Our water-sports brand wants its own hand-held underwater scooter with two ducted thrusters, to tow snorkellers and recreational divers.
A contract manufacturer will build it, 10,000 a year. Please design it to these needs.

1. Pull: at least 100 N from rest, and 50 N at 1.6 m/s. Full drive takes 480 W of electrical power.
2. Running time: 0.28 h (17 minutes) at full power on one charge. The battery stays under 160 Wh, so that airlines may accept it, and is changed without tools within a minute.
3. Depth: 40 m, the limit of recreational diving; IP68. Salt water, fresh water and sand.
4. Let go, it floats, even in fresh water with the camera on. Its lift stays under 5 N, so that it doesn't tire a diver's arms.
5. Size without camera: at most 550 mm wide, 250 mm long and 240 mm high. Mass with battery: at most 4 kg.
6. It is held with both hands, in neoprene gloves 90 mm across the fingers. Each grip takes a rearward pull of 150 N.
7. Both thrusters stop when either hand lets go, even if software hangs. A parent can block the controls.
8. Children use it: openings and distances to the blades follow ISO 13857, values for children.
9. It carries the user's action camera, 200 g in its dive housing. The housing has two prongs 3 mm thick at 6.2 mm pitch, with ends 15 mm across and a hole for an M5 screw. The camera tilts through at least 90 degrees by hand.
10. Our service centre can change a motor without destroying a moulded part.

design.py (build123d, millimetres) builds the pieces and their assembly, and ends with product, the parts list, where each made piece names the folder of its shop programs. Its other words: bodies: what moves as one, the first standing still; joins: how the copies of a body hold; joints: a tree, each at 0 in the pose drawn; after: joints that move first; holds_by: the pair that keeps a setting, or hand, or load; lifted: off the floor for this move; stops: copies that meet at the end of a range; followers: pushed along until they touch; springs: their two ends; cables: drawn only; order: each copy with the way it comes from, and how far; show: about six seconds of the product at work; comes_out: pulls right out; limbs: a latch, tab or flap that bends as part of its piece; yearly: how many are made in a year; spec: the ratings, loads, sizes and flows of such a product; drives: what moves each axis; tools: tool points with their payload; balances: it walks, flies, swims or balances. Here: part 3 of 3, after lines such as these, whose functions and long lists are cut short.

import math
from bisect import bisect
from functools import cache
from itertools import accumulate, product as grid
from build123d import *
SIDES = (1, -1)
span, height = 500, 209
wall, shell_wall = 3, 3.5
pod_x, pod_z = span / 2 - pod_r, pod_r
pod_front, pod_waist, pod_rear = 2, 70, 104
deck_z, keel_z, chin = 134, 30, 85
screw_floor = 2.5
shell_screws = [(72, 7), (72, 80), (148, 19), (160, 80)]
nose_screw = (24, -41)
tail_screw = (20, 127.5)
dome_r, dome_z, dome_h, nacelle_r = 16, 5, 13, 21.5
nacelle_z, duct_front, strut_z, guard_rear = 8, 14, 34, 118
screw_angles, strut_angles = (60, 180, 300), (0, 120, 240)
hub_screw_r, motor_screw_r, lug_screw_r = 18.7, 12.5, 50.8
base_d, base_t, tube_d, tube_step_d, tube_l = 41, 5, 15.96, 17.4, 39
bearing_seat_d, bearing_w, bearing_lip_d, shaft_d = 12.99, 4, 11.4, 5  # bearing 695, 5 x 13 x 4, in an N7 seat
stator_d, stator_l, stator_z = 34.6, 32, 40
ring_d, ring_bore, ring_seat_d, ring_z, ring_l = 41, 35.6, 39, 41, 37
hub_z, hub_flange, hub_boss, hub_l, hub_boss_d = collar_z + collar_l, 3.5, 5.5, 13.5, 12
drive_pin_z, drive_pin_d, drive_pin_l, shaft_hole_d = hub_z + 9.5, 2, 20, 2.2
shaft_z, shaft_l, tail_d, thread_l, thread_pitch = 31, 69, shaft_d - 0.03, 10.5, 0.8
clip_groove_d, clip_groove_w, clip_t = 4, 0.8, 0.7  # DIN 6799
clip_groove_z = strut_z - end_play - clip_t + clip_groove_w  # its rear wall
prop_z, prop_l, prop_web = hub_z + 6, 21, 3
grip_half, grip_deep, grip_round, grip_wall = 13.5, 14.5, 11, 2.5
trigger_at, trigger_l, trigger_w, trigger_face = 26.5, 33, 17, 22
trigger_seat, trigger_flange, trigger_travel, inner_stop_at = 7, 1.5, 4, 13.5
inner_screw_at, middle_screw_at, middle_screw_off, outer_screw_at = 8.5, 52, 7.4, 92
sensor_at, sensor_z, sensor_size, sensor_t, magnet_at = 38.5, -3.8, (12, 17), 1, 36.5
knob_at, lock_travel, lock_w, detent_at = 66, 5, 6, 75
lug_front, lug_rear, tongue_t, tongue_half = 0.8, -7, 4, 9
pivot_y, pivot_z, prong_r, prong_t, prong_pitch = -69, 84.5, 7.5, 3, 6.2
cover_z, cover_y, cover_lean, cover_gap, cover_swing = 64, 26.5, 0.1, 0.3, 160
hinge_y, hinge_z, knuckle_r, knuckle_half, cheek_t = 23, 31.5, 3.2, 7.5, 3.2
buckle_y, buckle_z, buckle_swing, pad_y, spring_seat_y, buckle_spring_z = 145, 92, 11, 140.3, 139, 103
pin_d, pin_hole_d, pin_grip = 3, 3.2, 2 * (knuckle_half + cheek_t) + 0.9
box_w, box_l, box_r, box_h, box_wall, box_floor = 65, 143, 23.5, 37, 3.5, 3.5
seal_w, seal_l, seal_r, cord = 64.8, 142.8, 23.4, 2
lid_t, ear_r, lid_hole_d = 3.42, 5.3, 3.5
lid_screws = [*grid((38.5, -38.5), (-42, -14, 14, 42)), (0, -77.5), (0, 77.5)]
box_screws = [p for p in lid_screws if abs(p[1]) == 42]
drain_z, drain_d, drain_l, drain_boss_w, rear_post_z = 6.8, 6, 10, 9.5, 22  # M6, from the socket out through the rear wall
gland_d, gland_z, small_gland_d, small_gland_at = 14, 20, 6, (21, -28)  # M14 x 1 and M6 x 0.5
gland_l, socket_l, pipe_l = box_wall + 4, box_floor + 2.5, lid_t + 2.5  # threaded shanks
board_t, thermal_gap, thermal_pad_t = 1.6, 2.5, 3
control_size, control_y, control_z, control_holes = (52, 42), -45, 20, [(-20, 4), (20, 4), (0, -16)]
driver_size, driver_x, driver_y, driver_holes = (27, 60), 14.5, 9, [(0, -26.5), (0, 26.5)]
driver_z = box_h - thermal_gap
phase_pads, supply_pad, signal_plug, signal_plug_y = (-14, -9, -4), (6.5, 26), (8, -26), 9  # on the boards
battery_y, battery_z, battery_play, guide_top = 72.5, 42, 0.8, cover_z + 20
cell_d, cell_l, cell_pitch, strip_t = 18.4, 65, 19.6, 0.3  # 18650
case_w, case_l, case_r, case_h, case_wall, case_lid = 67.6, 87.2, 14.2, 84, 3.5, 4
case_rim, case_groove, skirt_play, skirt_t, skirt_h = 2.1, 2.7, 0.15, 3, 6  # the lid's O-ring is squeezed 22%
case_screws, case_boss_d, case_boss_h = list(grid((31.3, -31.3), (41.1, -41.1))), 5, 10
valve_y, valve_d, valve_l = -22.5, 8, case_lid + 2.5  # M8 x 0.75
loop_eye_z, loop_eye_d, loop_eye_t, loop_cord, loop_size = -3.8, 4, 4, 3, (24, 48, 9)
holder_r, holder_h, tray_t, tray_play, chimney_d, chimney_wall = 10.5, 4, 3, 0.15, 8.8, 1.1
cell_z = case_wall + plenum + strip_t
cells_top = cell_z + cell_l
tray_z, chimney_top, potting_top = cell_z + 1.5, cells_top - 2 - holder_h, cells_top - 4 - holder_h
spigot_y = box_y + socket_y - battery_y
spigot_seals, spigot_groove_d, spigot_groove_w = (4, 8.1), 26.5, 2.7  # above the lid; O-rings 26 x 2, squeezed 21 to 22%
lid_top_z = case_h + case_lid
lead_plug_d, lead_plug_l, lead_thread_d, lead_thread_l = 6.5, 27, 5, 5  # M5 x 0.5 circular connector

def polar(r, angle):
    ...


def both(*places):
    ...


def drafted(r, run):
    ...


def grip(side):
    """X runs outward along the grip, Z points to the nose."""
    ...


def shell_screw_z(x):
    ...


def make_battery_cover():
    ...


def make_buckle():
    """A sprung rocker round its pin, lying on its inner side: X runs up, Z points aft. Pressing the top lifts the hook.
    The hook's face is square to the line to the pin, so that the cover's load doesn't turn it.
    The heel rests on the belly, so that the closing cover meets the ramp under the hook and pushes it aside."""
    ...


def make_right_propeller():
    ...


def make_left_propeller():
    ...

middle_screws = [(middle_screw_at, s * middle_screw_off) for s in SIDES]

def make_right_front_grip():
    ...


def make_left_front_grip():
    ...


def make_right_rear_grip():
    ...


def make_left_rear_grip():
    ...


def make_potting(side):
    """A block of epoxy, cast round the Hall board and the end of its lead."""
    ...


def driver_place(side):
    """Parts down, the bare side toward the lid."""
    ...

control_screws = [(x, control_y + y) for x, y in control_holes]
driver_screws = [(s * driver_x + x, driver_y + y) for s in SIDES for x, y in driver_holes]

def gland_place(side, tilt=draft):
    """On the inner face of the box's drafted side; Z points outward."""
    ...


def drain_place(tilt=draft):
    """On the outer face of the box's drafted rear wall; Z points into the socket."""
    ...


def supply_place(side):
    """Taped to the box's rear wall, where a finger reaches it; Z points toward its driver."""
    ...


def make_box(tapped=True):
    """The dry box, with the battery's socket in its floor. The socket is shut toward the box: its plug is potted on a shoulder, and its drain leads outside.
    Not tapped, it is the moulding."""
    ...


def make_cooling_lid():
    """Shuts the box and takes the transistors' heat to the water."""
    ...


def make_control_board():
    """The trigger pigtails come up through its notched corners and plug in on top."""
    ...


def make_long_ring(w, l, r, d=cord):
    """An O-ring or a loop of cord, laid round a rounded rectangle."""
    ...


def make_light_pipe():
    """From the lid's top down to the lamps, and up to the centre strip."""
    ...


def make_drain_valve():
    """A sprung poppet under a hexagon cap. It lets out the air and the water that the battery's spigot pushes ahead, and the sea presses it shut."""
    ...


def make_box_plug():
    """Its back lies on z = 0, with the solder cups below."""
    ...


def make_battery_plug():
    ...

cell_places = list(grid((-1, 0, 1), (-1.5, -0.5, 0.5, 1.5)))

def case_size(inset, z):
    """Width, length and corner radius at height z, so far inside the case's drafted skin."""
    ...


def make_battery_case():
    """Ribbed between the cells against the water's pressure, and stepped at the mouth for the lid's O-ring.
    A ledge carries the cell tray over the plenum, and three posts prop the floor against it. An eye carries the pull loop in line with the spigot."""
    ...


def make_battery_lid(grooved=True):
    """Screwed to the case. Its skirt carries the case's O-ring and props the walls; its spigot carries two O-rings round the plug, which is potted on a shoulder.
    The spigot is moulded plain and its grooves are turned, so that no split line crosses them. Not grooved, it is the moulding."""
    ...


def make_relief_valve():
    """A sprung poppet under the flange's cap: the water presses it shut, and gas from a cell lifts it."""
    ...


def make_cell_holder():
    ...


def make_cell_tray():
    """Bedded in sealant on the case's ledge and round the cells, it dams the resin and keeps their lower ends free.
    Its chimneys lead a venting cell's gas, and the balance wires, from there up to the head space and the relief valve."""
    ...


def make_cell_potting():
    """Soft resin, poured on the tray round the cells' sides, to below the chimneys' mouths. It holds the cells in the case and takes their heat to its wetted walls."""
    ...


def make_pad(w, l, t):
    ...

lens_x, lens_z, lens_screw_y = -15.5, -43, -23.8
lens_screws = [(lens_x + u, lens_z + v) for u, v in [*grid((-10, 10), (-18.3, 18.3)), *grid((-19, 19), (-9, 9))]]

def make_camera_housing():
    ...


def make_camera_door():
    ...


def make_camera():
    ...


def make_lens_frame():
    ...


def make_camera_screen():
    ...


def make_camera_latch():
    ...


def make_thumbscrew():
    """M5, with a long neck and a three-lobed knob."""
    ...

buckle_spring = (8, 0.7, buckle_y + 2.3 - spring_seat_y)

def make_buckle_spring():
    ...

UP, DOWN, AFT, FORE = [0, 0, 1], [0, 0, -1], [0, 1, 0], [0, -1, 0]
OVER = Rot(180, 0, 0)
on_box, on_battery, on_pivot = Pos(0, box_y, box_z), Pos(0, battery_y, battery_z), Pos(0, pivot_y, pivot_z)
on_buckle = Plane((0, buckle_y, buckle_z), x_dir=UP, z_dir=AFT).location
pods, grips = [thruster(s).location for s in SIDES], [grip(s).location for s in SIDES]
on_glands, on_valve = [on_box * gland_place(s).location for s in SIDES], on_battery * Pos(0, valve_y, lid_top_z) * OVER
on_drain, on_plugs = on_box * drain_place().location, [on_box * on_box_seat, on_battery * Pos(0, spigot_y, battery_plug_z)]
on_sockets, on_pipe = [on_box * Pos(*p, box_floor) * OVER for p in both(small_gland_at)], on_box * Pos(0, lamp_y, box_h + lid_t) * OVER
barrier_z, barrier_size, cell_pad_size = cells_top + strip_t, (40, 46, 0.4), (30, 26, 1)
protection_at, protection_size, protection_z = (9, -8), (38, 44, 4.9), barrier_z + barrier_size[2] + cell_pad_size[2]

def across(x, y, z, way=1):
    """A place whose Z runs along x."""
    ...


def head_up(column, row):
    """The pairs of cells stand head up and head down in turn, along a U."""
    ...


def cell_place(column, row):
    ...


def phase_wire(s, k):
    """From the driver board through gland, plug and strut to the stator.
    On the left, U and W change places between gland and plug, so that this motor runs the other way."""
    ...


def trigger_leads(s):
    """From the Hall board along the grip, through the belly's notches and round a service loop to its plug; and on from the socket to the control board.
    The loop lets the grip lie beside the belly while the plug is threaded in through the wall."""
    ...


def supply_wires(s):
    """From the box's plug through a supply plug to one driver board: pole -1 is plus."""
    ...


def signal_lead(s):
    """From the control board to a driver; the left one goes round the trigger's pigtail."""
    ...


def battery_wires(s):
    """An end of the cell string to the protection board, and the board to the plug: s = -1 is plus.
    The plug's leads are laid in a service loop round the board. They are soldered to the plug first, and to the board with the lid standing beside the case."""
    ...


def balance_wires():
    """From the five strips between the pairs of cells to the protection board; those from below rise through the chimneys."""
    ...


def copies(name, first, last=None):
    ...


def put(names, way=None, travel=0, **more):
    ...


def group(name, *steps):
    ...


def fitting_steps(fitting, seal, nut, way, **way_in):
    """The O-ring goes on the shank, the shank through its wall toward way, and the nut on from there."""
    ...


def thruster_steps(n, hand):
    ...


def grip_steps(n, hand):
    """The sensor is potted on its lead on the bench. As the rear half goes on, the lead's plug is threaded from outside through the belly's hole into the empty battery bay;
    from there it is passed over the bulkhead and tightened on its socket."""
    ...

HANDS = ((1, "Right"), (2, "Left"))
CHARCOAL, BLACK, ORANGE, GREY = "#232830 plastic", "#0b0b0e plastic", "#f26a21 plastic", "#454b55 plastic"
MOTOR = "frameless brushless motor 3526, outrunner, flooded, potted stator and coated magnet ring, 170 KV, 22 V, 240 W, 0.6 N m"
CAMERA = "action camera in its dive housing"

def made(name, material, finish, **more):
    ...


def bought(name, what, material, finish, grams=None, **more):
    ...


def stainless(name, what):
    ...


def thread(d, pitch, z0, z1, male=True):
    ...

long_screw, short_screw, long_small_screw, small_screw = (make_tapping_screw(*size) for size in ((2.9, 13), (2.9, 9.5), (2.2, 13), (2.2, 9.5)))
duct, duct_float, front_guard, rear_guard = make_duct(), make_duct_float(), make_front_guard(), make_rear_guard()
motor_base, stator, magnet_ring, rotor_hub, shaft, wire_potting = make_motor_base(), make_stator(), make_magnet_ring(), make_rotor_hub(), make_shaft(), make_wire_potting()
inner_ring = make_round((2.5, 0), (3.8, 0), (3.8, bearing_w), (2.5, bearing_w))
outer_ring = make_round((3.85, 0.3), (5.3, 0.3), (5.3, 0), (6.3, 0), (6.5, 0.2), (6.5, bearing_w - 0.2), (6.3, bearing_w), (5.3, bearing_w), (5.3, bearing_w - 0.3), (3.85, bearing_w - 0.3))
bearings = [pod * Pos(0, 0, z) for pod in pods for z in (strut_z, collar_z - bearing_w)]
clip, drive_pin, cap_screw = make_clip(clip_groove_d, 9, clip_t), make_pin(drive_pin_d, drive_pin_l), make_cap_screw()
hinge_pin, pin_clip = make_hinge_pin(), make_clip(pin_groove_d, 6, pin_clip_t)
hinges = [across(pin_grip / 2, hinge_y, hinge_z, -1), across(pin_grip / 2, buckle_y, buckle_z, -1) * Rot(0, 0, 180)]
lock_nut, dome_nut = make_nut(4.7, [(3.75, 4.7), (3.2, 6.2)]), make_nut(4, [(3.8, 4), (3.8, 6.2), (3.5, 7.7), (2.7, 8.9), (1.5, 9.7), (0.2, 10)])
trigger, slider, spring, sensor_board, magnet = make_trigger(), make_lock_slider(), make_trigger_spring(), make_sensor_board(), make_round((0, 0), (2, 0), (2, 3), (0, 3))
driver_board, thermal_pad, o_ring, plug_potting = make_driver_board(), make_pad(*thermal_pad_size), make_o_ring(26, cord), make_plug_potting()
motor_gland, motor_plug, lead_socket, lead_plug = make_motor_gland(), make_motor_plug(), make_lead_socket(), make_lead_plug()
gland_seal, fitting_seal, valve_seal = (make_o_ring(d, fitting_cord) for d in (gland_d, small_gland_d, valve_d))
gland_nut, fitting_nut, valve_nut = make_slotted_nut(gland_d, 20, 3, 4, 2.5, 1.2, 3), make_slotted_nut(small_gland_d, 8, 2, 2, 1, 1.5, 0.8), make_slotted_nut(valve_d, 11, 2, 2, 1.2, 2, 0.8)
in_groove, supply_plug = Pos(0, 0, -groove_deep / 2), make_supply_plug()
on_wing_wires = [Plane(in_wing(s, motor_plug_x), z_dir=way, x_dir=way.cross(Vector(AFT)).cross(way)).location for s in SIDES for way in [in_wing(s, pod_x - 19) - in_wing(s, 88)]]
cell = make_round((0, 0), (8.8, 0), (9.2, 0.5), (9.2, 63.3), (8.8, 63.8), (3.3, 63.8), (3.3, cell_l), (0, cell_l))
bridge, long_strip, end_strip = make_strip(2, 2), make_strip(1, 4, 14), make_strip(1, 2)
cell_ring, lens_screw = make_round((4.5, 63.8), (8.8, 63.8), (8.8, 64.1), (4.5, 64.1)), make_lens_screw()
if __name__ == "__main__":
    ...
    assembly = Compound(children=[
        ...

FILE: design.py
        *[Pos(x, y, shell_screw_z(x) + screw_floor) * long_screw for x, y in both(*shell_screws)],  # Shell screw
        *[Pos(x, y, deck_z - screw_floor) * OVER * long_screw for x, y in both(nose_screw, tail_screw)],  # Belly screw
        Location() * make_battery_cover(),  # Battery cover-1
        on_buckle * make_buckle(),  # Buckle-1
        on_buckle * Pos(buckle_spring_z - buckle_z, 0, spring_seat_y - buckle_y) * make_buckle_spring(),  # Buckle spring-1
        *[place * hinge_pin for place in hinges],  # Hinge pin
        *[place * Pos(0, 0, pin_grip) * pin_clip for place in hinges],  # Hinge clip

        *[pod * duct for pod in pods],  # Duct
        *[pod * duct_float for pod in pods],  # Duct float
        *[pod * front_guard for pod in pods],  # Front guard
        *[pod * rear_guard for pod in pods],  # Rear guard
        *[pod * Pos(*polar(hub_screw_r, a), dome_z) * OVER * small_screw for pod in pods for a in screw_angles],  # Hub screw
        *[pod * Pos(*polar(lug_screw_r, a), pod_rear + 2) * long_small_screw for pod in pods for a in screw_angles],  # Lug screw
        *[pod * Pos(0, 0, strut_z) * motor_base for pod in pods],  # Motor base
        *[pod * Pos(*polar(motor_screw_r, a), strut_z - 3) * OVER * cap_screw for pod in pods for a in screw_angles],  # Motor screw
        *[pod * Pos(0, 0, stator_z) * stator for pod in pods],  # Stator
        *[pod * Pos(0, 0, strut_z) * wire_potting for pod in pods],  # Wire potting
        *[place * motor_plug for place in on_wing_wires],  # Motor plug
        *[place * outer_ring for place in bearings],  # Bearing outer ring
        *[place * inner_ring for place in bearings],  # Bearing inner ring
        *[pod * Pos(0, 0, shaft_z) * shaft for pod in pods],  # Shaft
        *[pod * Pos(0, 0, clip_groove_z - clip_t) * clip for pod in pods],  # Shaft clip
        *[pod * Pos(0, 0, hub_z) * rotor_hub for pod in pods],  # Rotor hub
        *[pod * Pos(0, 0, ring_z) * magnet_ring for pod in pods],  # Magnet ring
        *[pod * across(-drive_pin_l / 2, 0, drive_pin_z) * drive_pin for pod in pods],  # Drive pin
        pods[0] * Pos(0, 0, prop_z) * make_right_propeller(),  # Right propeller-1
        pods[1] * Pos(0, 0, prop_z) * make_left_propeller(),  # Left propeller-1
        *[pod * Pos(0, 0, hub_z + hub_l + prop_web) * lock_nut for pod in pods],  # Propeller nut

        grips[0] * make_right_front_grip(),  # Right front grip-1
        grips[0] * make_right_rear_grip(),  # Right rear grip-1
        grips[1] * make_left_front_grip(),  # Left front grip-1
        grips[1] * make_left_rear_grip(),  # Left rear grip-1
        *[place * Pos(trigger_at, 0) * trigger for place in grips],  # Trigger
        *[place * Pos(magnet_at, 0, trigger_seat - trigger_flange) * magnet for place in grips],  # Trigger magnet
        *[place * Pos(trigger_at, 0, grip_wall - grip_deep) * spring for place in grips],  # Trigger spring
        *[place * slider for place in grips],  # Lock slider
        *[place * Pos(sensor_at, 0, sensor_z) * sensor_board for place in grips],  # Sensor board
        grips[0] * Pos(sensor_at, 0, sensor_z) * make_potting(1),  # Right potting-1
        grips[1] * Pos(sensor_at, 0, sensor_z) * make_potting(-1),  # Left potting-1
        *[place * Pos(inner_screw_at, 0, lug_rear - screw_floor) * OVER * short_screw for place in grips],  # Grip lug screw
        *[place * Pos(outer_screw_at, 0, -tongue_t / 2 - screw_floor) * OVER * long_screw for place in grips],  # Grip screw
        *[place * Pos(*p, -2) * OVER * small_screw for place in grips for p in middle_screws],  # Grip middle screw

        on_box * make_box(),  # Box-1
        on_box * Pos(0, 0, box_h - 0.4 * cord) * make_long_ring(seal_w, seal_l, seal_r),  # Box seal-1
        on_box * Pos(0, 0, box_h) * make_cooling_lid(),  # Cooling lid-1
        on_pipe * make_light_pipe(),  # Light pipe-1
        on_plugs[0] * make_box_plug(),  # Box plug-1
        *[place * plug_potting for place in on_plugs],  # Plug potting
        on_drain * make_drain_valve(),  # Drain valve-1
        on_box * Pos(0, control_y, control_z) * make_control_board(),  # Control board-1
        *[on_box * driver_place(s).location * driver_board for s in SIDES],  # Driver board
        *[on_box * Pos(s * driver_x, driver_y + phase_pads[1] + 2, box_h - thermal_pad_t) * thermal_pad for s in SIDES],  # Thermal pad
        *[on_box * supply_place(s).location * supply_plug for s in SIDES],  # Supply plug
        *[place * motor_gland for place in on_glands],  # Motor gland
        *[place * in_groove * gland_seal for place in on_glands],  # Gland seal
        *[place * Pos(0, 0, drafted(box_wall, box_floor)) * gland_nut for place in on_glands],  # Gland nut
        *[place * lead_socket for place in on_sockets],  # Lead socket
        *[place * in_groove * fitting_seal for place in (*on_sockets, on_pipe, on_drain)],  # Fitting seal
        *[place * Pos(0, 0, t) * fitting_nut for place, t in zip((*on_sockets, on_pipe), (box_floor, box_floor, lid_t))],  # Fitting nut
        *[on_box * Pos(*p, box_floor - socket_l) * lead_plug for p in both(small_gland_at)],  # Lead plug
        *[on_box * Pos(*p, control_z + board_t) * small_screw for p in control_screws],  # Control screw
        *[on_box * Pos(*p, driver_z) * small_screw for p in driver_screws],  # Driver screw
        *[on_box * Pos(*p, box_h + lid_t) * long_screw for p in lid_screws],  # Lid screw
        *[on_box * Pos(*p, -wall) * OVER * long_screw for p in box_screws],  # Box screw

        on_battery * make_battery_case(),  # Battery case-1
        on_battery * Pos(0, 0, case_h) * make_battery_lid(),  # Battery lid-1
        on_battery * Pos(0, 0, case_h - case_groove / 2) * make_long_ring(*case_size((case_rim + case_wall + skirt_play) / 2, case_h - case_groove / 2)),  # Case seal-1
        *[on_battery * Pos(*p, lid_top_z) * small_screw for p in case_screws],  # Case screw
        on_valve * make_relief_valve(),  # Relief valve-1
        on_valve * in_groove * valve_seal,  # Valve seal-1
        on_valve * Pos(0, 0, case_lid) * valve_nut,  # Valve nut-1
        on_battery * Pos(0, spigot_y - loop_size[1] / 2, loop_eye_z - (loop_eye_d - loop_cord) / 2) * make_long_ring(*loop_size, loop_cord),  # Pull loop-1
        *[on_battery * Pos(0, spigot_y, lid_top_z + z) * o_ring for z in spigot_seals],  # Battery seal
        on_plugs[1] * make_battery_plug(),  # Battery plug-1
        *[cell_place(*p) * cell for p in cell_places],  # Cell
        *[cell_place(*p) * cell_ring for p in cell_places],  # Cell ring
        on_battery * Pos(0, 0, tray_z) * make_cell_tray(),  # Cell tray-1
        on_battery * Pos(0, 0, chimney_top + holder_h / 2) * make_cell_holder(),  # Cell holder-1
        on_battery * make_cell_potting(),  # Cell potting-1
        *[on_battery * Pos(x * cell_pitch / 2, s * cell_pitch, z) * bridge for x, z in ((-1, cell_z - strip_t), (1, cells_top)) for s in SIDES],  # Bridge strip
        on_battery * Pos(cell_pitch, 0, cell_z - strip_t) * long_strip,  # Long strip-1
        *[on_battery * Pos(-cell_pitch, s * cell_pitch, cells_top) * end_strip for s in SIDES],  # End strip
        on_battery * Pos(*protection_at, barrier_z) * make_pad(*barrier_size),  # Barrier sheet-1
        on_battery * Pos(*protection_at, barrier_z + barrier_size[2]) * make_pad(*cell_pad_size),  # Cell pad-1
        on_battery * Pos(*protection_at, protection_z) * make_pad(*protection_size),  # Protection board-1

        across(-prong_pitch - prong_t / 2 - 0.05, pivot_y, pivot_z, -1) * make_thumbscrew(),  # Thumbscrew-1
        across(prong_pitch + prong_t / 2 + 0.3, pivot_y, pivot_z) * dome_nut,  # Dome nut-1
        on_pivot * make_camera_housing(),  # Camera housing-1
        on_pivot * make_camera_door(),  # Camera door-1
        on_pivot * make_camera(),  # Camera-1
        on_pivot * make_lens_frame(),  # Camera lens-1
        *[on_pivot * Plane((x, lens_screw_y, z), z_dir=FORE).location * lens_screw for x, z in lens_screws],  # Camera screw
        on_pivot * make_camera_screen(),  # Camera screen-1
        on_pivot * make_camera_latch(),  # Camera latch-1
    ])

camera_parts = ["Camera housing-1", "Camera door-1", "Camera-1", "Camera lens-1", "Camera screen-1", "Camera latch-1", *copies("Camera screw", 1, len(lens_screws))]
strips_below, strips_above = ["Bridge strip-1", "Bridge strip-2", "Long strip-1"], ["Bridge strip-3", "Bridge strip-4", "End strip-1", "End strip-2"]
cells, cell_rings = (copies(name, 1, len(cell_places)) for name in ("Cell", "Cell ring"))

def strips_on(column, row):
    return ["Long strip-1" if column > 0 else f"Bridge strip-{1 + (row < 0)}", f"End strip-{1 + (row < 0)}" if column < 0 else f"Bridge strip-{3 + (row < 0)}"]


product = {
    "name": "Twin-thruster underwater scooter",
    "yearly": 10000,
    "pieces": {
        **made("Lower shell", "ABS", CHARCOAL), **made("Upper shell", "ABS", CHARCOAL), **made("Belly", "PC-ABS", CHARCOAL), **made("Battery cover", "PC-ABS", CHARCOAL),
        **made("Right panel", "ABS", ORANGE), **made("Left panel", "ABS", ORANGE), **made("Centre strip", "PC", "#f7742a plastic"),  # the strip is translucent, and the lamps shine through it
        # The floats are rigid closed-cell polyurethane, foamed in the mould to a shut skin: 130 g/l, the thin duct sleeves 250. It crushes at 1.5 MPa, three times the pressure at 50 m
        **{k: v for place in ("Right", "Left", "Nose", "Tail", "Crown", "Duct") for k, v in made(f"{place} float", "foam", "#e8e6dc foam").items()},
        **made("Buckle", "acetal (POM)", GREY), **made("Buckle spring", "stainless steel 304", "stainless steel"),
        **made("Duct", "PA6-GF30", BLACK), **made("Front guard", "PC-ABS", BLACK), **made("Rear guard", "PC-ABS", BLACK),
        **made("Right propeller", "PA6-GF30", BLACK), **made("Left propeller", "PA6-GF30", BLACK),
        **made("Motor base", "aluminium 6061-T6", "black anodised", threads=[{"male": False, "d": 3, "pitch": 0.5, "from": [*polar(motor_screw_r, a), 0], "to": [*polar(motor_screw_r, a), base_t]} for a in screw_angles]),
        **made("Rotor hub", "aluminium 6061-T6", "black anodised"),
        **made("Shaft", "stainless steel 316", "stainless steel", threads=[thread(shaft_d, thread_pitch, shaft_l, shaft_l - thread_l)]),
        **{k: v for _, hand in HANDS for half in ("front", "rear") for k, v in made(f"{hand} {half} grip", "PC-ABS", "#14171d plastic").items()},
        **made("Trigger", "ABS", GREY), **made("Lock slider", "acetal (POM)", GREY), **made("Trigger spring", "stainless steel 304", "stainless steel"),
        **made("Box", "PBT-GF30", BLACK, threads=[{"male": False, "d": drain_d, "pitch": 1, **{end: drain_place().from_local_coords((0, 0, z)) for end, z in (("from", 0), ("to", drain_l))}}]),
        **made("Cooling lid", "aluminium 5052-H32", "anodised aluminium"),
        **made("Control board", "FR4", "green"), **made("Driver board", "FR4", "green"), **made("Sensor board", "FR4", "green"),
        **made("Battery case", "PBT-GF30 V0", GREY), **made("Battery lid", "PBT-GF30 V0", GREY), **made("Cell holder", "PC-ABS V0", BLACK), **made("Cell tray", "PC-ABS V0", BLACK),

        **bought("Stator", MOTOR, "copper on silicon steel, potted in epoxy", "#1f3b2c plastic", 150), **bought("Magnet ring", MOTOR, "coated steel with neodymium magnets", "black paint", 69),
        **bought("Bearing outer ring", "BEARING 695", "zirconia ceramic", "#f1efe6 plastic"), **bought("Bearing inner ring", "BEARING 695", "zirconia ceramic", "#f1efe6 plastic"),
        **stainless("Shaft clip", "DIN6799 4"), **stainless("Drive pin", "ISO2338 2x20"), **stainless("Hinge pin", "grooved clevis pin 3 x 24.5"), **stainless("Hinge clip", "DIN6799 2.3"),
        **stainless("Propeller nut", "ISO7040 M5"), **stainless("Dome nut", "DIN1587 M5"), **stainless("Motor screw", "ISO4762 M3x8"),  # the motor screws are set with locking compound
        **{k: v for size, names in {"2.9x13": "Shell,Belly,Lid,Box,Grip", "2.9x9.5": "Grip lug", "2.2x13": "Lug", "2.2x9.5": "Hub,Grip middle,Control,Driver,Case"}.items()
           for name in names.split(",") for k, v in stainless(f"{name} screw", f"TAPPING {size}").items()},
        **bought("Trigger magnet", "MAGNET 4x3", "neodymium N42, epoxy coated", "black paint"),
        **bought("Right potting", "epoxy potting resin", "epoxy", BLACK, 1), **bought("Left potting", "epoxy potting resin", "epoxy", BLACK, 1),
        **{k: v for name, size in {"Box": "O-ring 117 x 2, NBR", "Case": "O-ring 83 x 2, NBR", "Battery": "ORING 26x2", "Gland": "ORING 14x1.5", "Valve": "ORING 8x1.5", "Fitting": "ORING 6x1.5"}.items()
           for k, v in bought(f"{name} seal", size, "rubber NBR", "black rubber").items()},
        **bought("Motor gland", "potted cable penetrator M14 x 1, rear mounted, three cores, 10 bar", "anodised aluminium, potted in epoxy", "black anodised", 4, threads=[thread(gland_d, 1, 0, gland_l)]),
        **bought("Gland nut", "slotted ring or lock nut M14x1, 4 slots, 20 x 3", "aluminium 6061-T6", "black anodised", 1.3, threads=[thread(gland_d, 1, 0, 3, False)]),
        **bought("Fitting nut", "slotted round panel nut M6x0.5, 8 wide, 2 thick", "stainless steel 316", "stainless steel", 0.4, threads=[thread(small_gland_d, 0.5, 0, 2, False)]),
        **bought("Valve nut", "slotted round panel nut M8x0.75, 11 wide, 2 thick", "stainless steel 316", "stainless steel", 0.7, threads=[thread(valve_d, 0.75, 0, 2, False)]),
        **bought("Relief valve", "pressure relief valve M8 x 0.75, opens outward at 0.5 bar, tight against 10 bar", "stainless steel 316", "stainless steel", 5, threads=[thread(valve_d, 0.75, 0, valve_l)]),
        **bought("Wire potting", "epoxy potting resin round the phase wires", "epoxy", BLACK, 0.3),
        **bought("Motor plug", "sealed in-line connector, plug and socket, 3 poles, keyed, 20 A, 10 bar", "TPU", "black rubber", 9),
        **bought("Supply plug", "XT30 in-line connector, plug and socket, keyed, 15 A, 30 A peak", "PA6 with gold-plated brass contacts", "#e6b800 plastic", 2),
        **bought("Lead socket", "M5 panel connector, rear mounted by M6 x 0.5, 3 poles, keyed, potted, 10 bar", "stainless steel 316", "stainless steel", 3.5,
                 threads=[thread(small_gland_d, 0.5, 0, socket_l), thread(lead_thread_d, 0.5, socket_l, socket_l + lead_thread_l)]),
        **bought("Lead plug", "M5 overmoulded cable connector, 3 poles, keyed, 10 bar", "PA6 with a stainless nut", BLACK, 1.5, threads=[thread(lead_thread_d, 0.5, 0, -lead_thread_l - 0.6, False)]),
        **bought("Drain valve", "check valve M6, opens outward at 0.1 bar, tight against 10 bar", "stainless steel 316", "stainless steel", 4, threads=[thread(drain_d, 1, 0, drain_l)]),
        **bought("Plug potting", "epoxy potting resin round a plug's pins", "epoxy", BLACK, 0.2),
        **bought("Light pipe", "sealed light pipe 4 mm, threaded M6 x 0.5", "PC", "clear", threads=[thread(small_gland_d, 0.5, 0, pipe_l)]),
        **bought("Thermal pad", "thermal gap pad 25 x 30 x 3, 3 W/mK, adhesive", "silicone", "#9db7d6 rubber", 5),
        **bought("Box plug", "XT60 plug, male, 30 A", "PA6 with gold-plated brass pins", "#e6b800 plastic", 4), **bought("Battery plug", "XT60 plug, female, 30 A", "PA6 with gold-plated brass sockets", "#e6b800 plastic", 4),
        **bought("Cell", "lithium-ion cell 18650 in its steel can, 3.6 V, 3.13 Ah, 20 A", "steel DC01", "#3f8f5f plastic", 47),
        **bought("Bridge strip", "pure nickel battery strip 0.3, ladder, for 2 x 2 cells", "nickel", "nickel", 1.7), **bought("Long strip", "pure nickel battery strip 14 x 0.3, 67 long", "nickel", "nickel", 2.5),
        **bought("End strip", "pure nickel battery strip 8 x 0.3, 28 long", "nickel", "nickel", 0.6), **bought("Cell pad", "adhesive foam pad 30 x 26 x 1", "foam", "black foam"),
        **bought("Cell ring", "self-adhesive fish-paper insulating ring for an 18650's cap", "card", "#2f6b4f plastic", 0.05),
        **bought("Barrier sheet", "self-adhesive fish-paper insulating sheet 40 x 46 x 0.4", "card", "#2f6b4f plastic", 0.9),
        **bought("Cell potting", "soft polyurethane potting resin, thermally conductive, 0.6 W/mK, V0", "polyurethane", "#5a6068 rubber", 105),
        **bought("Pull loop", "braided polyester cord 3 mm, tied in a loop 130 round", "fabric", "#f26a21 fabric", 1),
        **bought("Protection board", "6S lithium-ion protection board, 30 A, with balancer, thermistor and 30 A fuse", "FR4 with aluminium spreader", "#1c5e38 plastic", 22),
        **bought("Thumbscrew", "action-camera thumbscrew M5 x 21", "stainless steel 316 with a plastic knob", BLACK, 8, threads=[thread(5, 0.8, 0, -21)]),
        **bought("Camera housing", CAMERA, "PC", "clear", 46, prop=True), **bought("Camera door", CAMERA, "PC", "clear", 15, prop=True),
        **bought("Camera", CAMERA, "PC", "#6d7686 plastic", 115, prop=True), **bought("Camera lens", CAMERA, "PC and glass", BLACK, 16, prop=True),
        **bought("Camera screen", CAMERA, "glass", "#a3a89c plastic", 1, prop=True), **bought("Camera latch", CAMERA, "PC", "#14171d plastic", 7, prop=True),
        **bought("Camera screw", CAMERA, "stainless steel 316", "stainless steel", prop=True),
    },
    "bodies": {
        "frame": ["Lower shell-1"],
        **{f"{hand} rotor".lower(): [f"{hand} propeller-1", *(f"{name}-{n}" for name in ("Shaft", "Shaft clip", "Rotor hub", "Magnet ring", "Drive pin", "Propeller nut")), *copies("Bearing inner ring", 2 * n - 1, 2 * n)] for n, hand in HANDS},
        **{f"{hand} trigger".lower(): [f"Trigger-{n}", f"Trigger magnet-{n}"] for n, hand in HANDS},
        **{f"{hand} lock".lower(): [f"Lock slider-{n}"] for n, hand in HANDS},
        "camera": camera_parts,
        "buckle": ["Buckle-1"],
        "cover": ["Battery cover-1"],
        "battery": ["Battery case-1", "Battery lid-1", "Case seal-1", *copies("Case screw", 1, 4), "Relief valve-1", "Valve seal-1", "Valve nut-1", "Pull loop-1", "Battery plug-1", "Plug potting-2",
                    *copies("Battery seal", 1, 2), "Barrier sheet-1", "Cell pad-1", "Protection board-1", "Cell potting-1", "Cell tray-1", "Cell holder-1", *cells, *cell_rings, *strips_below, *strips_above],
    },
    "joins": [
        # Panels and strip lie on double-sided tape, and peel off to reach the shell's screws
        *([f"{name}-1", "Upper shell-1", "glue"] for name in ("Right panel", "Left panel", "Centre strip")),
        *([f"Hinge clip-{n}", f"Hinge pin-{n}", "snap"] for n in (1, 2)), ["Pull loop-1", "Battery case-1", "tie"],
        *(join for n, hand in HANDS for join in [
            [f"Stator-{n}", f"Motor base-{n}", "glue"], [f"Wire potting-{n}", f"Motor base-{n}", "glue"], [f"Magnet ring-{n}", f"Rotor hub-{n}", "glue"], [f"Rotor hub-{n}", f"Shaft-{n}", "glue"], [f"Shaft clip-{n}", f"Shaft-{n}", "snap"],
            [f"Motor plug-{n}", f"{hand} float-1", "clamp"],
            # Drive pin and inner rings are light push fits, drawn size for size; the propeller's slot, the collar and the clip keep them in place
            [f"Drive pin-{n}", f"Rotor hub-{n}", "press"],
            *([ring, f"Motor base-{n}", "press"] for ring in copies("Bearing outer ring", 2 * n - 1, 2 * n)), *([ring, f"Shaft-{n}", "press"] for ring in copies("Bearing inner ring", 2 * n - 1, 2 * n)),
            [f"Trigger magnet-{n}", f"Trigger-{n}", "glue"], [f"Sensor board-{n}", f"{hand} potting-1", "glue"], [f"{hand} potting-1", f"{hand} rear grip-1", "glue"],
            [f"Supply plug-{n}", "Box-1", "glue"], [f"Thermal pad-{n}", "Cooling lid-1", "glue"]]),
        # Each half of the XT60 is bedded in epoxy in its pocket, which seals it and takes the pull of unplugging; the shoulder takes the push
        *([part, seat, "glue"] for n, (plug, seat) in enumerate((("Box plug-1", "Box-1"), ("Battery plug-1", "Battery lid-1")), 1) for part in (plug, f"Plug potting-{n}")),
        ["Crown float-1", "Cooling lid-1", "glue"], ["Protection board-1", "Cell pad-1", "glue"], ["Cell pad-1", "Barrier sheet-1", "glue"], ["Barrier sheet-1", "Bridge strip-4", "glue"],
        ["Cell potting-1", "Battery case-1", "glue"], ["Cell potting-1", "Cell tray-1", "glue"], ["Cell tray-1", "Battery case-1", "glue"],
        *([cell, other, "glue"] for cell, ring in zip(cells, cell_rings) for other in ("Cell tray-1", "Cell holder-1", ring, "Cell potting-1")),
        *([strip, cell, "weld"] for cell, place in zip(cells, cell_places) for strip in strips_on(*place)),
    ],
    "joints": [
        *({"name": f"{hand} propeller".lower(), "type": "hinge", "on": "frame", "moves": f"{hand} rotor".lower(), "at": [s * pod_x, hub_z, pod_z], "axis": AFT} for s, (_, hand) in zip(SIDES, HANDS)),
        *({"name": f"{hand} trigger".lower(), "type": "slide", "on": "frame", "moves": f"{hand} trigger".lower(), "at": grip(s).from_local_coords((trigger_at, 0, trigger_seat)), "axis": AFT, "range": [0, trigger_travel]} for s, (_, hand) in zip(SIDES, HANDS)),
        *({"name": f"{hand} lock".lower(), "type": "slide", "on": "frame", "moves": f"{hand} lock".lower(), "at": grip(s).from_local_coords((knob_at, 0, -grip_deep)), "axis": -grip(s).x_dir, "range": [0, lock_travel],
           "holds_by": [f"Lock slider-{n}", f"{hand} front grip-1"]} for s, (n, hand) in zip(SIDES, HANDS)),
        {"name": "camera tilt", "type": "hinge", "on": "frame", "moves": "camera", "at": [0, pivot_y, pivot_z], "axis": [-1, 0, 0], "range": [-5, 155], "holds_by": ["Belly-1", "Camera housing-1"]},
        {"name": "buckle", "type": "hinge", "on": "frame", "moves": "buckle", "at": [0, buckle_y, buckle_z], "axis": [1, 0, 0], "range": [0, buckle_swing]},
        {"name": "cover", "type": "hinge", "on": "frame", "moves": "cover", "at": [0, hinge_y, hinge_z], "axis": [-1, 0, 0], "range": [0, cover_swing], "after": {"buckle": buckle_swing}, "lifted": True, "holds_by": ["Buckle-1", "Battery cover-1"]},
        {"name": "battery", "type": "slide", "on": "frame", "moves": "battery", "at": [0, battery_y, battery_z], "axis": DOWN, "range": [0, 120], "after": {"buckle": buckle_swing, "cover": cover_swing}, "comes_out": True, "lifted": True,
         "holds_by": ["Battery seal-1", "Box-1"]},
    ],
    "stops": [
        *({"joint": f"{hand} trigger".lower(), "at": at, "between": [f"Trigger-{n}", f"{hand} {half} grip-1"]} for n, hand in HANDS for at, half in ((0, "front"), (trigger_travel, "rear"))),
        *({"joint": f"{hand} lock".lower(), "at": at, "between": [f"Lock slider-{n}", f"{hand} rear grip-1"]} for n, hand in HANDS for at in (0, lock_travel)),
        *({"joint": "buckle", "at": at, "between": ["Buckle-1", "Belly-1"]} for at in (0, buckle_swing)),
        {"joint": "battery", "at": 0, "between": ["Battery lid-1", "Box-1"]},
    ],
    "limbs": [{"name": f"{hand} detent".lower(), "of": f"Lock slider-{n}", "box": [[knob_at - 8, -lock_w, 2], [detent_at + 3, lock_w, 8]], "at": grip(s).from_local_coords((knob_at - 8, 0, 4)), "axis": grip(s).y_dir,
               "range": [0, 4]} for s, (n, hand) in zip(SIDES, HANDS)],
    "followers": [{"joint": f"{hand} detent".lower(), "between": [f"{hand} detent".lower(), f"{hand} front grip-1"], "toward": -1} for _, hand in HANDS],
    "springs": [
        *({"copy": f"Trigger spring-{n}", "from": ["frame", grip(s).from_local_coords((trigger_at, 0, grip_wall - grip_deep))], "to": [f"{hand} trigger".lower(), grip(s).from_local_coords((trigger_at, 0, trigger_face - 1.8))]} for s, (n, hand) in zip(SIDES, HANDS)),
        {"copy": "Buckle spring-1", "from": ["frame", [0, spring_seat_y, buckle_spring_z]], "to": ["buckle", [0, spring_seat_y + buckle_spring[2], buckle_spring_z]]},
    ],
    # Direct drive: 0.6 N m at 3,300 rpm is 207 W at the shaft and 11 A from the battery, for about 58 N of thrust a side at rest and 32 N at 1.8 m/s.
    # Drivers and stators are alike; the left motor's lead has U and W crossed, so the propellers turn against each other.
    # A double pull on a trigger changes between full and low speed
    "drives": [{"joint": f"{hand} propeller".lower(), "by": [f"Stator-{n}", f"Magnet ring-{n}"], "rated": 0.6, "peak": 0.9, "speed": 3300 * 6, "brake": False} for n, hand in HANDS],
    "tools": [{"on": "Belly-1", "at": [0, pivot_y, pivot_z], "payload_kg": 0.2}],
    "balances": True,  # it swims, with about 1.5 N of lift in fresh water; the floats lose 0.2 N of that at 50 m
    # Battery rail: twelve cells, 21.6 V (25.2 full), 22 A, through the protection board and its 30 A fuse, 4 mm2 wires and the XT60 plug;
    #   from there a 1.5 mm2 pair and an XT30 plug to each driver board, 11 A each, 16 A peak. Five balance wires give the protection board each pair of cells.
    #   The cells lose 29 to 36 W at full speed; potting and case pass 0.9 W/K to the water, so they warm by 23 to 29 K. The battery is charged through its plug.
    # Control rail: the battery rail through a 0.5 A fuse on the right driver board and its signal lead, to 5 V, 25 mA, for controller, lamps, beeper and both Hall boards.
    # Run rail: the control rail's 21.6 V through a transistor on the control board and both signal leads, 25 mA each. From it each driver board makes its 12 V gate rail and 5 V,
    #   and feeds its stator by three 1.5 mm2 phase wires. It reads the back voltage: no encoder, no brake.
    # Each Hall board reaches the control board by a three-core lead. The triggers are the stop buttons: run rail and throttle are on only while both are held,
    #   whatever the controllers do. Released, the scooter is off and draws under 0.1 mA, so it has no main switch.
    "cables": [
        *(phase_wire(s, k) for s in SIDES for k in (-1, 0, 1)),
        *(lead for s in SIDES for lead in (*trigger_leads(s), signal_lead(s), *supply_wires(s), *battery_wires(s))),
        *balance_wires(),
    ],
    "order": [
        put("Lower shell-1"),
        *(step for n, hand in HANDS for step in thruster_steps(n, hand)),
        group("lid", put("Cooling lid-1"), *fitting_steps("Light pipe-1", "Fitting seal-3", "Fitting nut-3", DOWN), put(copies("Thermal pad", 1, 2), DOWN, 20)),
        group("box", put("Box-1"), put("Box plug-1", DOWN, 40), put("Plug potting-1", in_place="poured"),
              group("drain", put("Drain valve-1"), put("Fitting seal-4", drain_place().z_dir, 20)), put("@drain", -drain_place().z_dir, 20),
              *(step for n, _ in HANDS for step in fitting_steps(f"Lead socket-{n}", f"Fitting seal-{n}", f"Fitting nut-{n}", DOWN)),
              *(step for s, (n, _) in zip(SIDES, HANDS) for out in [gland_place(s).z_dir] for step in fitting_steps(f"Motor gland-{n}", f"Gland seal-{n}", f"Gland nut-{n}", out, path=[list(out * -9), [0, 0, 35]])),
              put(["Control board-1", *copies("Driver board", 1, 2)], UP, 30), put([*copies("Control screw", 1, 3), *copies("Driver screw", 1, 4)], UP, 35),
              *(put(f"Supply plug-{n}", path=[[0, -1, 0], [0, 0, 30]]) for n, _ in HANDS),
              put("Box seal-1", UP, 10), put("@lid", UP, 30), put(copies("Lid screw", 1, len(lid_screws)), UP, 45)),
        put("@box", UP, 60), put(copies("Box screw", 1, 4), DOWN, 25),
        put(["Right float-1", "Left float-1", "Crown float-1"], UP, 120), put(copies("Motor plug", 1, 2), UP, 30), put("Upper shell-1", UP, 120), put(copies("Shell screw", 1, 8), UP, 40),
        put(["Right panel-1", "Left panel-1", "Centre strip-1"], UP, 30),
        group("belly", put("Belly-1"), put(["Nose float-1", "Tail float-1"], UP, 110)), put("@belly", DOWN, 140), put(copies("Belly screw", 1, 4), DOWN, 110),
        *(step for n, hand in HANDS for step in grip_steps(n, hand)),
        group("cells", put("Cell tray-1"), put(cells, UP, 70), put("Cell holder-1", UP, 20),
              *(put([ring for ring, place in zip(cell_rings, cell_places) if head_up(*place) == (way == UP)], way, 10) for way in (UP, DOWN)),
              put(strips_below, DOWN, 10), put(strips_above, UP, 10)),
        group("battery lid", put("Battery lid-1"), *fitting_steps("Relief valve-1", "Valve seal-1", "Valve nut-1", DOWN), put("Battery plug-1", UP, 25), put("Plug potting-2", in_place="poured"),
              put("Battery seal-1", UP, 25), put("Battery seal-2", UP, 20), put("Case seal-1", DOWN, 15)),
        group("battery", put("Battery case-1"), put("@cells", UP, 85), put("Cell potting-1", in_place="poured"),
              put("Barrier sheet-1", UP, 20), put("Cell pad-1", UP, 20), put("Protection board-1", UP, 20), put("@battery lid", UP, 20), put(copies("Case screw", 1, 4), UP, 30),
              put("Pull loop-1", in_place="tied")),
        put("@battery", DOWN, 130), put("Battery cover-1", DOWN, 50), put("Hinge pin-1", [1, 0, 0], 45), put("Hinge clip-1", FORE, 12),
        put("Buckle spring-1", AFT, 15), put("Buckle-1", [0, 1, -0.16], 20), put("Hinge pin-2", [1, 0, 0], 45), put("Hinge clip-2", AFT, 12),
        put("Dome nut-1", [1, 0, 0], 20), put(camera_parts, FORE, 50), put("Thumbscrew-1", [-1, 0, 0], 30),
    ],
    "show": [
        {"move": {"camera tilt": 65}, "seconds": 0.8},
        {"move": {"camera tilt": 0}, "seconds": 0.6},
        {"move": {"right trigger": trigger_travel, "left trigger": trigger_travel}, "seconds": 0.4},
        {"move": {"right propeller": -720, "left propeller": 720}, "light": True, "seconds": 1.6, "steady": True},
        {"move": {"right propeller": -2160, "left propeller": 2160}, "seconds": 2, "steady": True},
        {"move": {"right trigger": 0, "left trigger": 0, "right propeller": -2340, "left propeller": 2340}, "seconds": 0.6},
    ],
    "spec": {"grams": 3500, "size": [span, None, height], "volts": 21.6, "watts": 480, "ip": 68, "run_hours": 0.28,
             "loads": [{"on": f"{hand} front grip-1", "newtons": 150, "way": AFT} for _, hand in HANDS]},
}
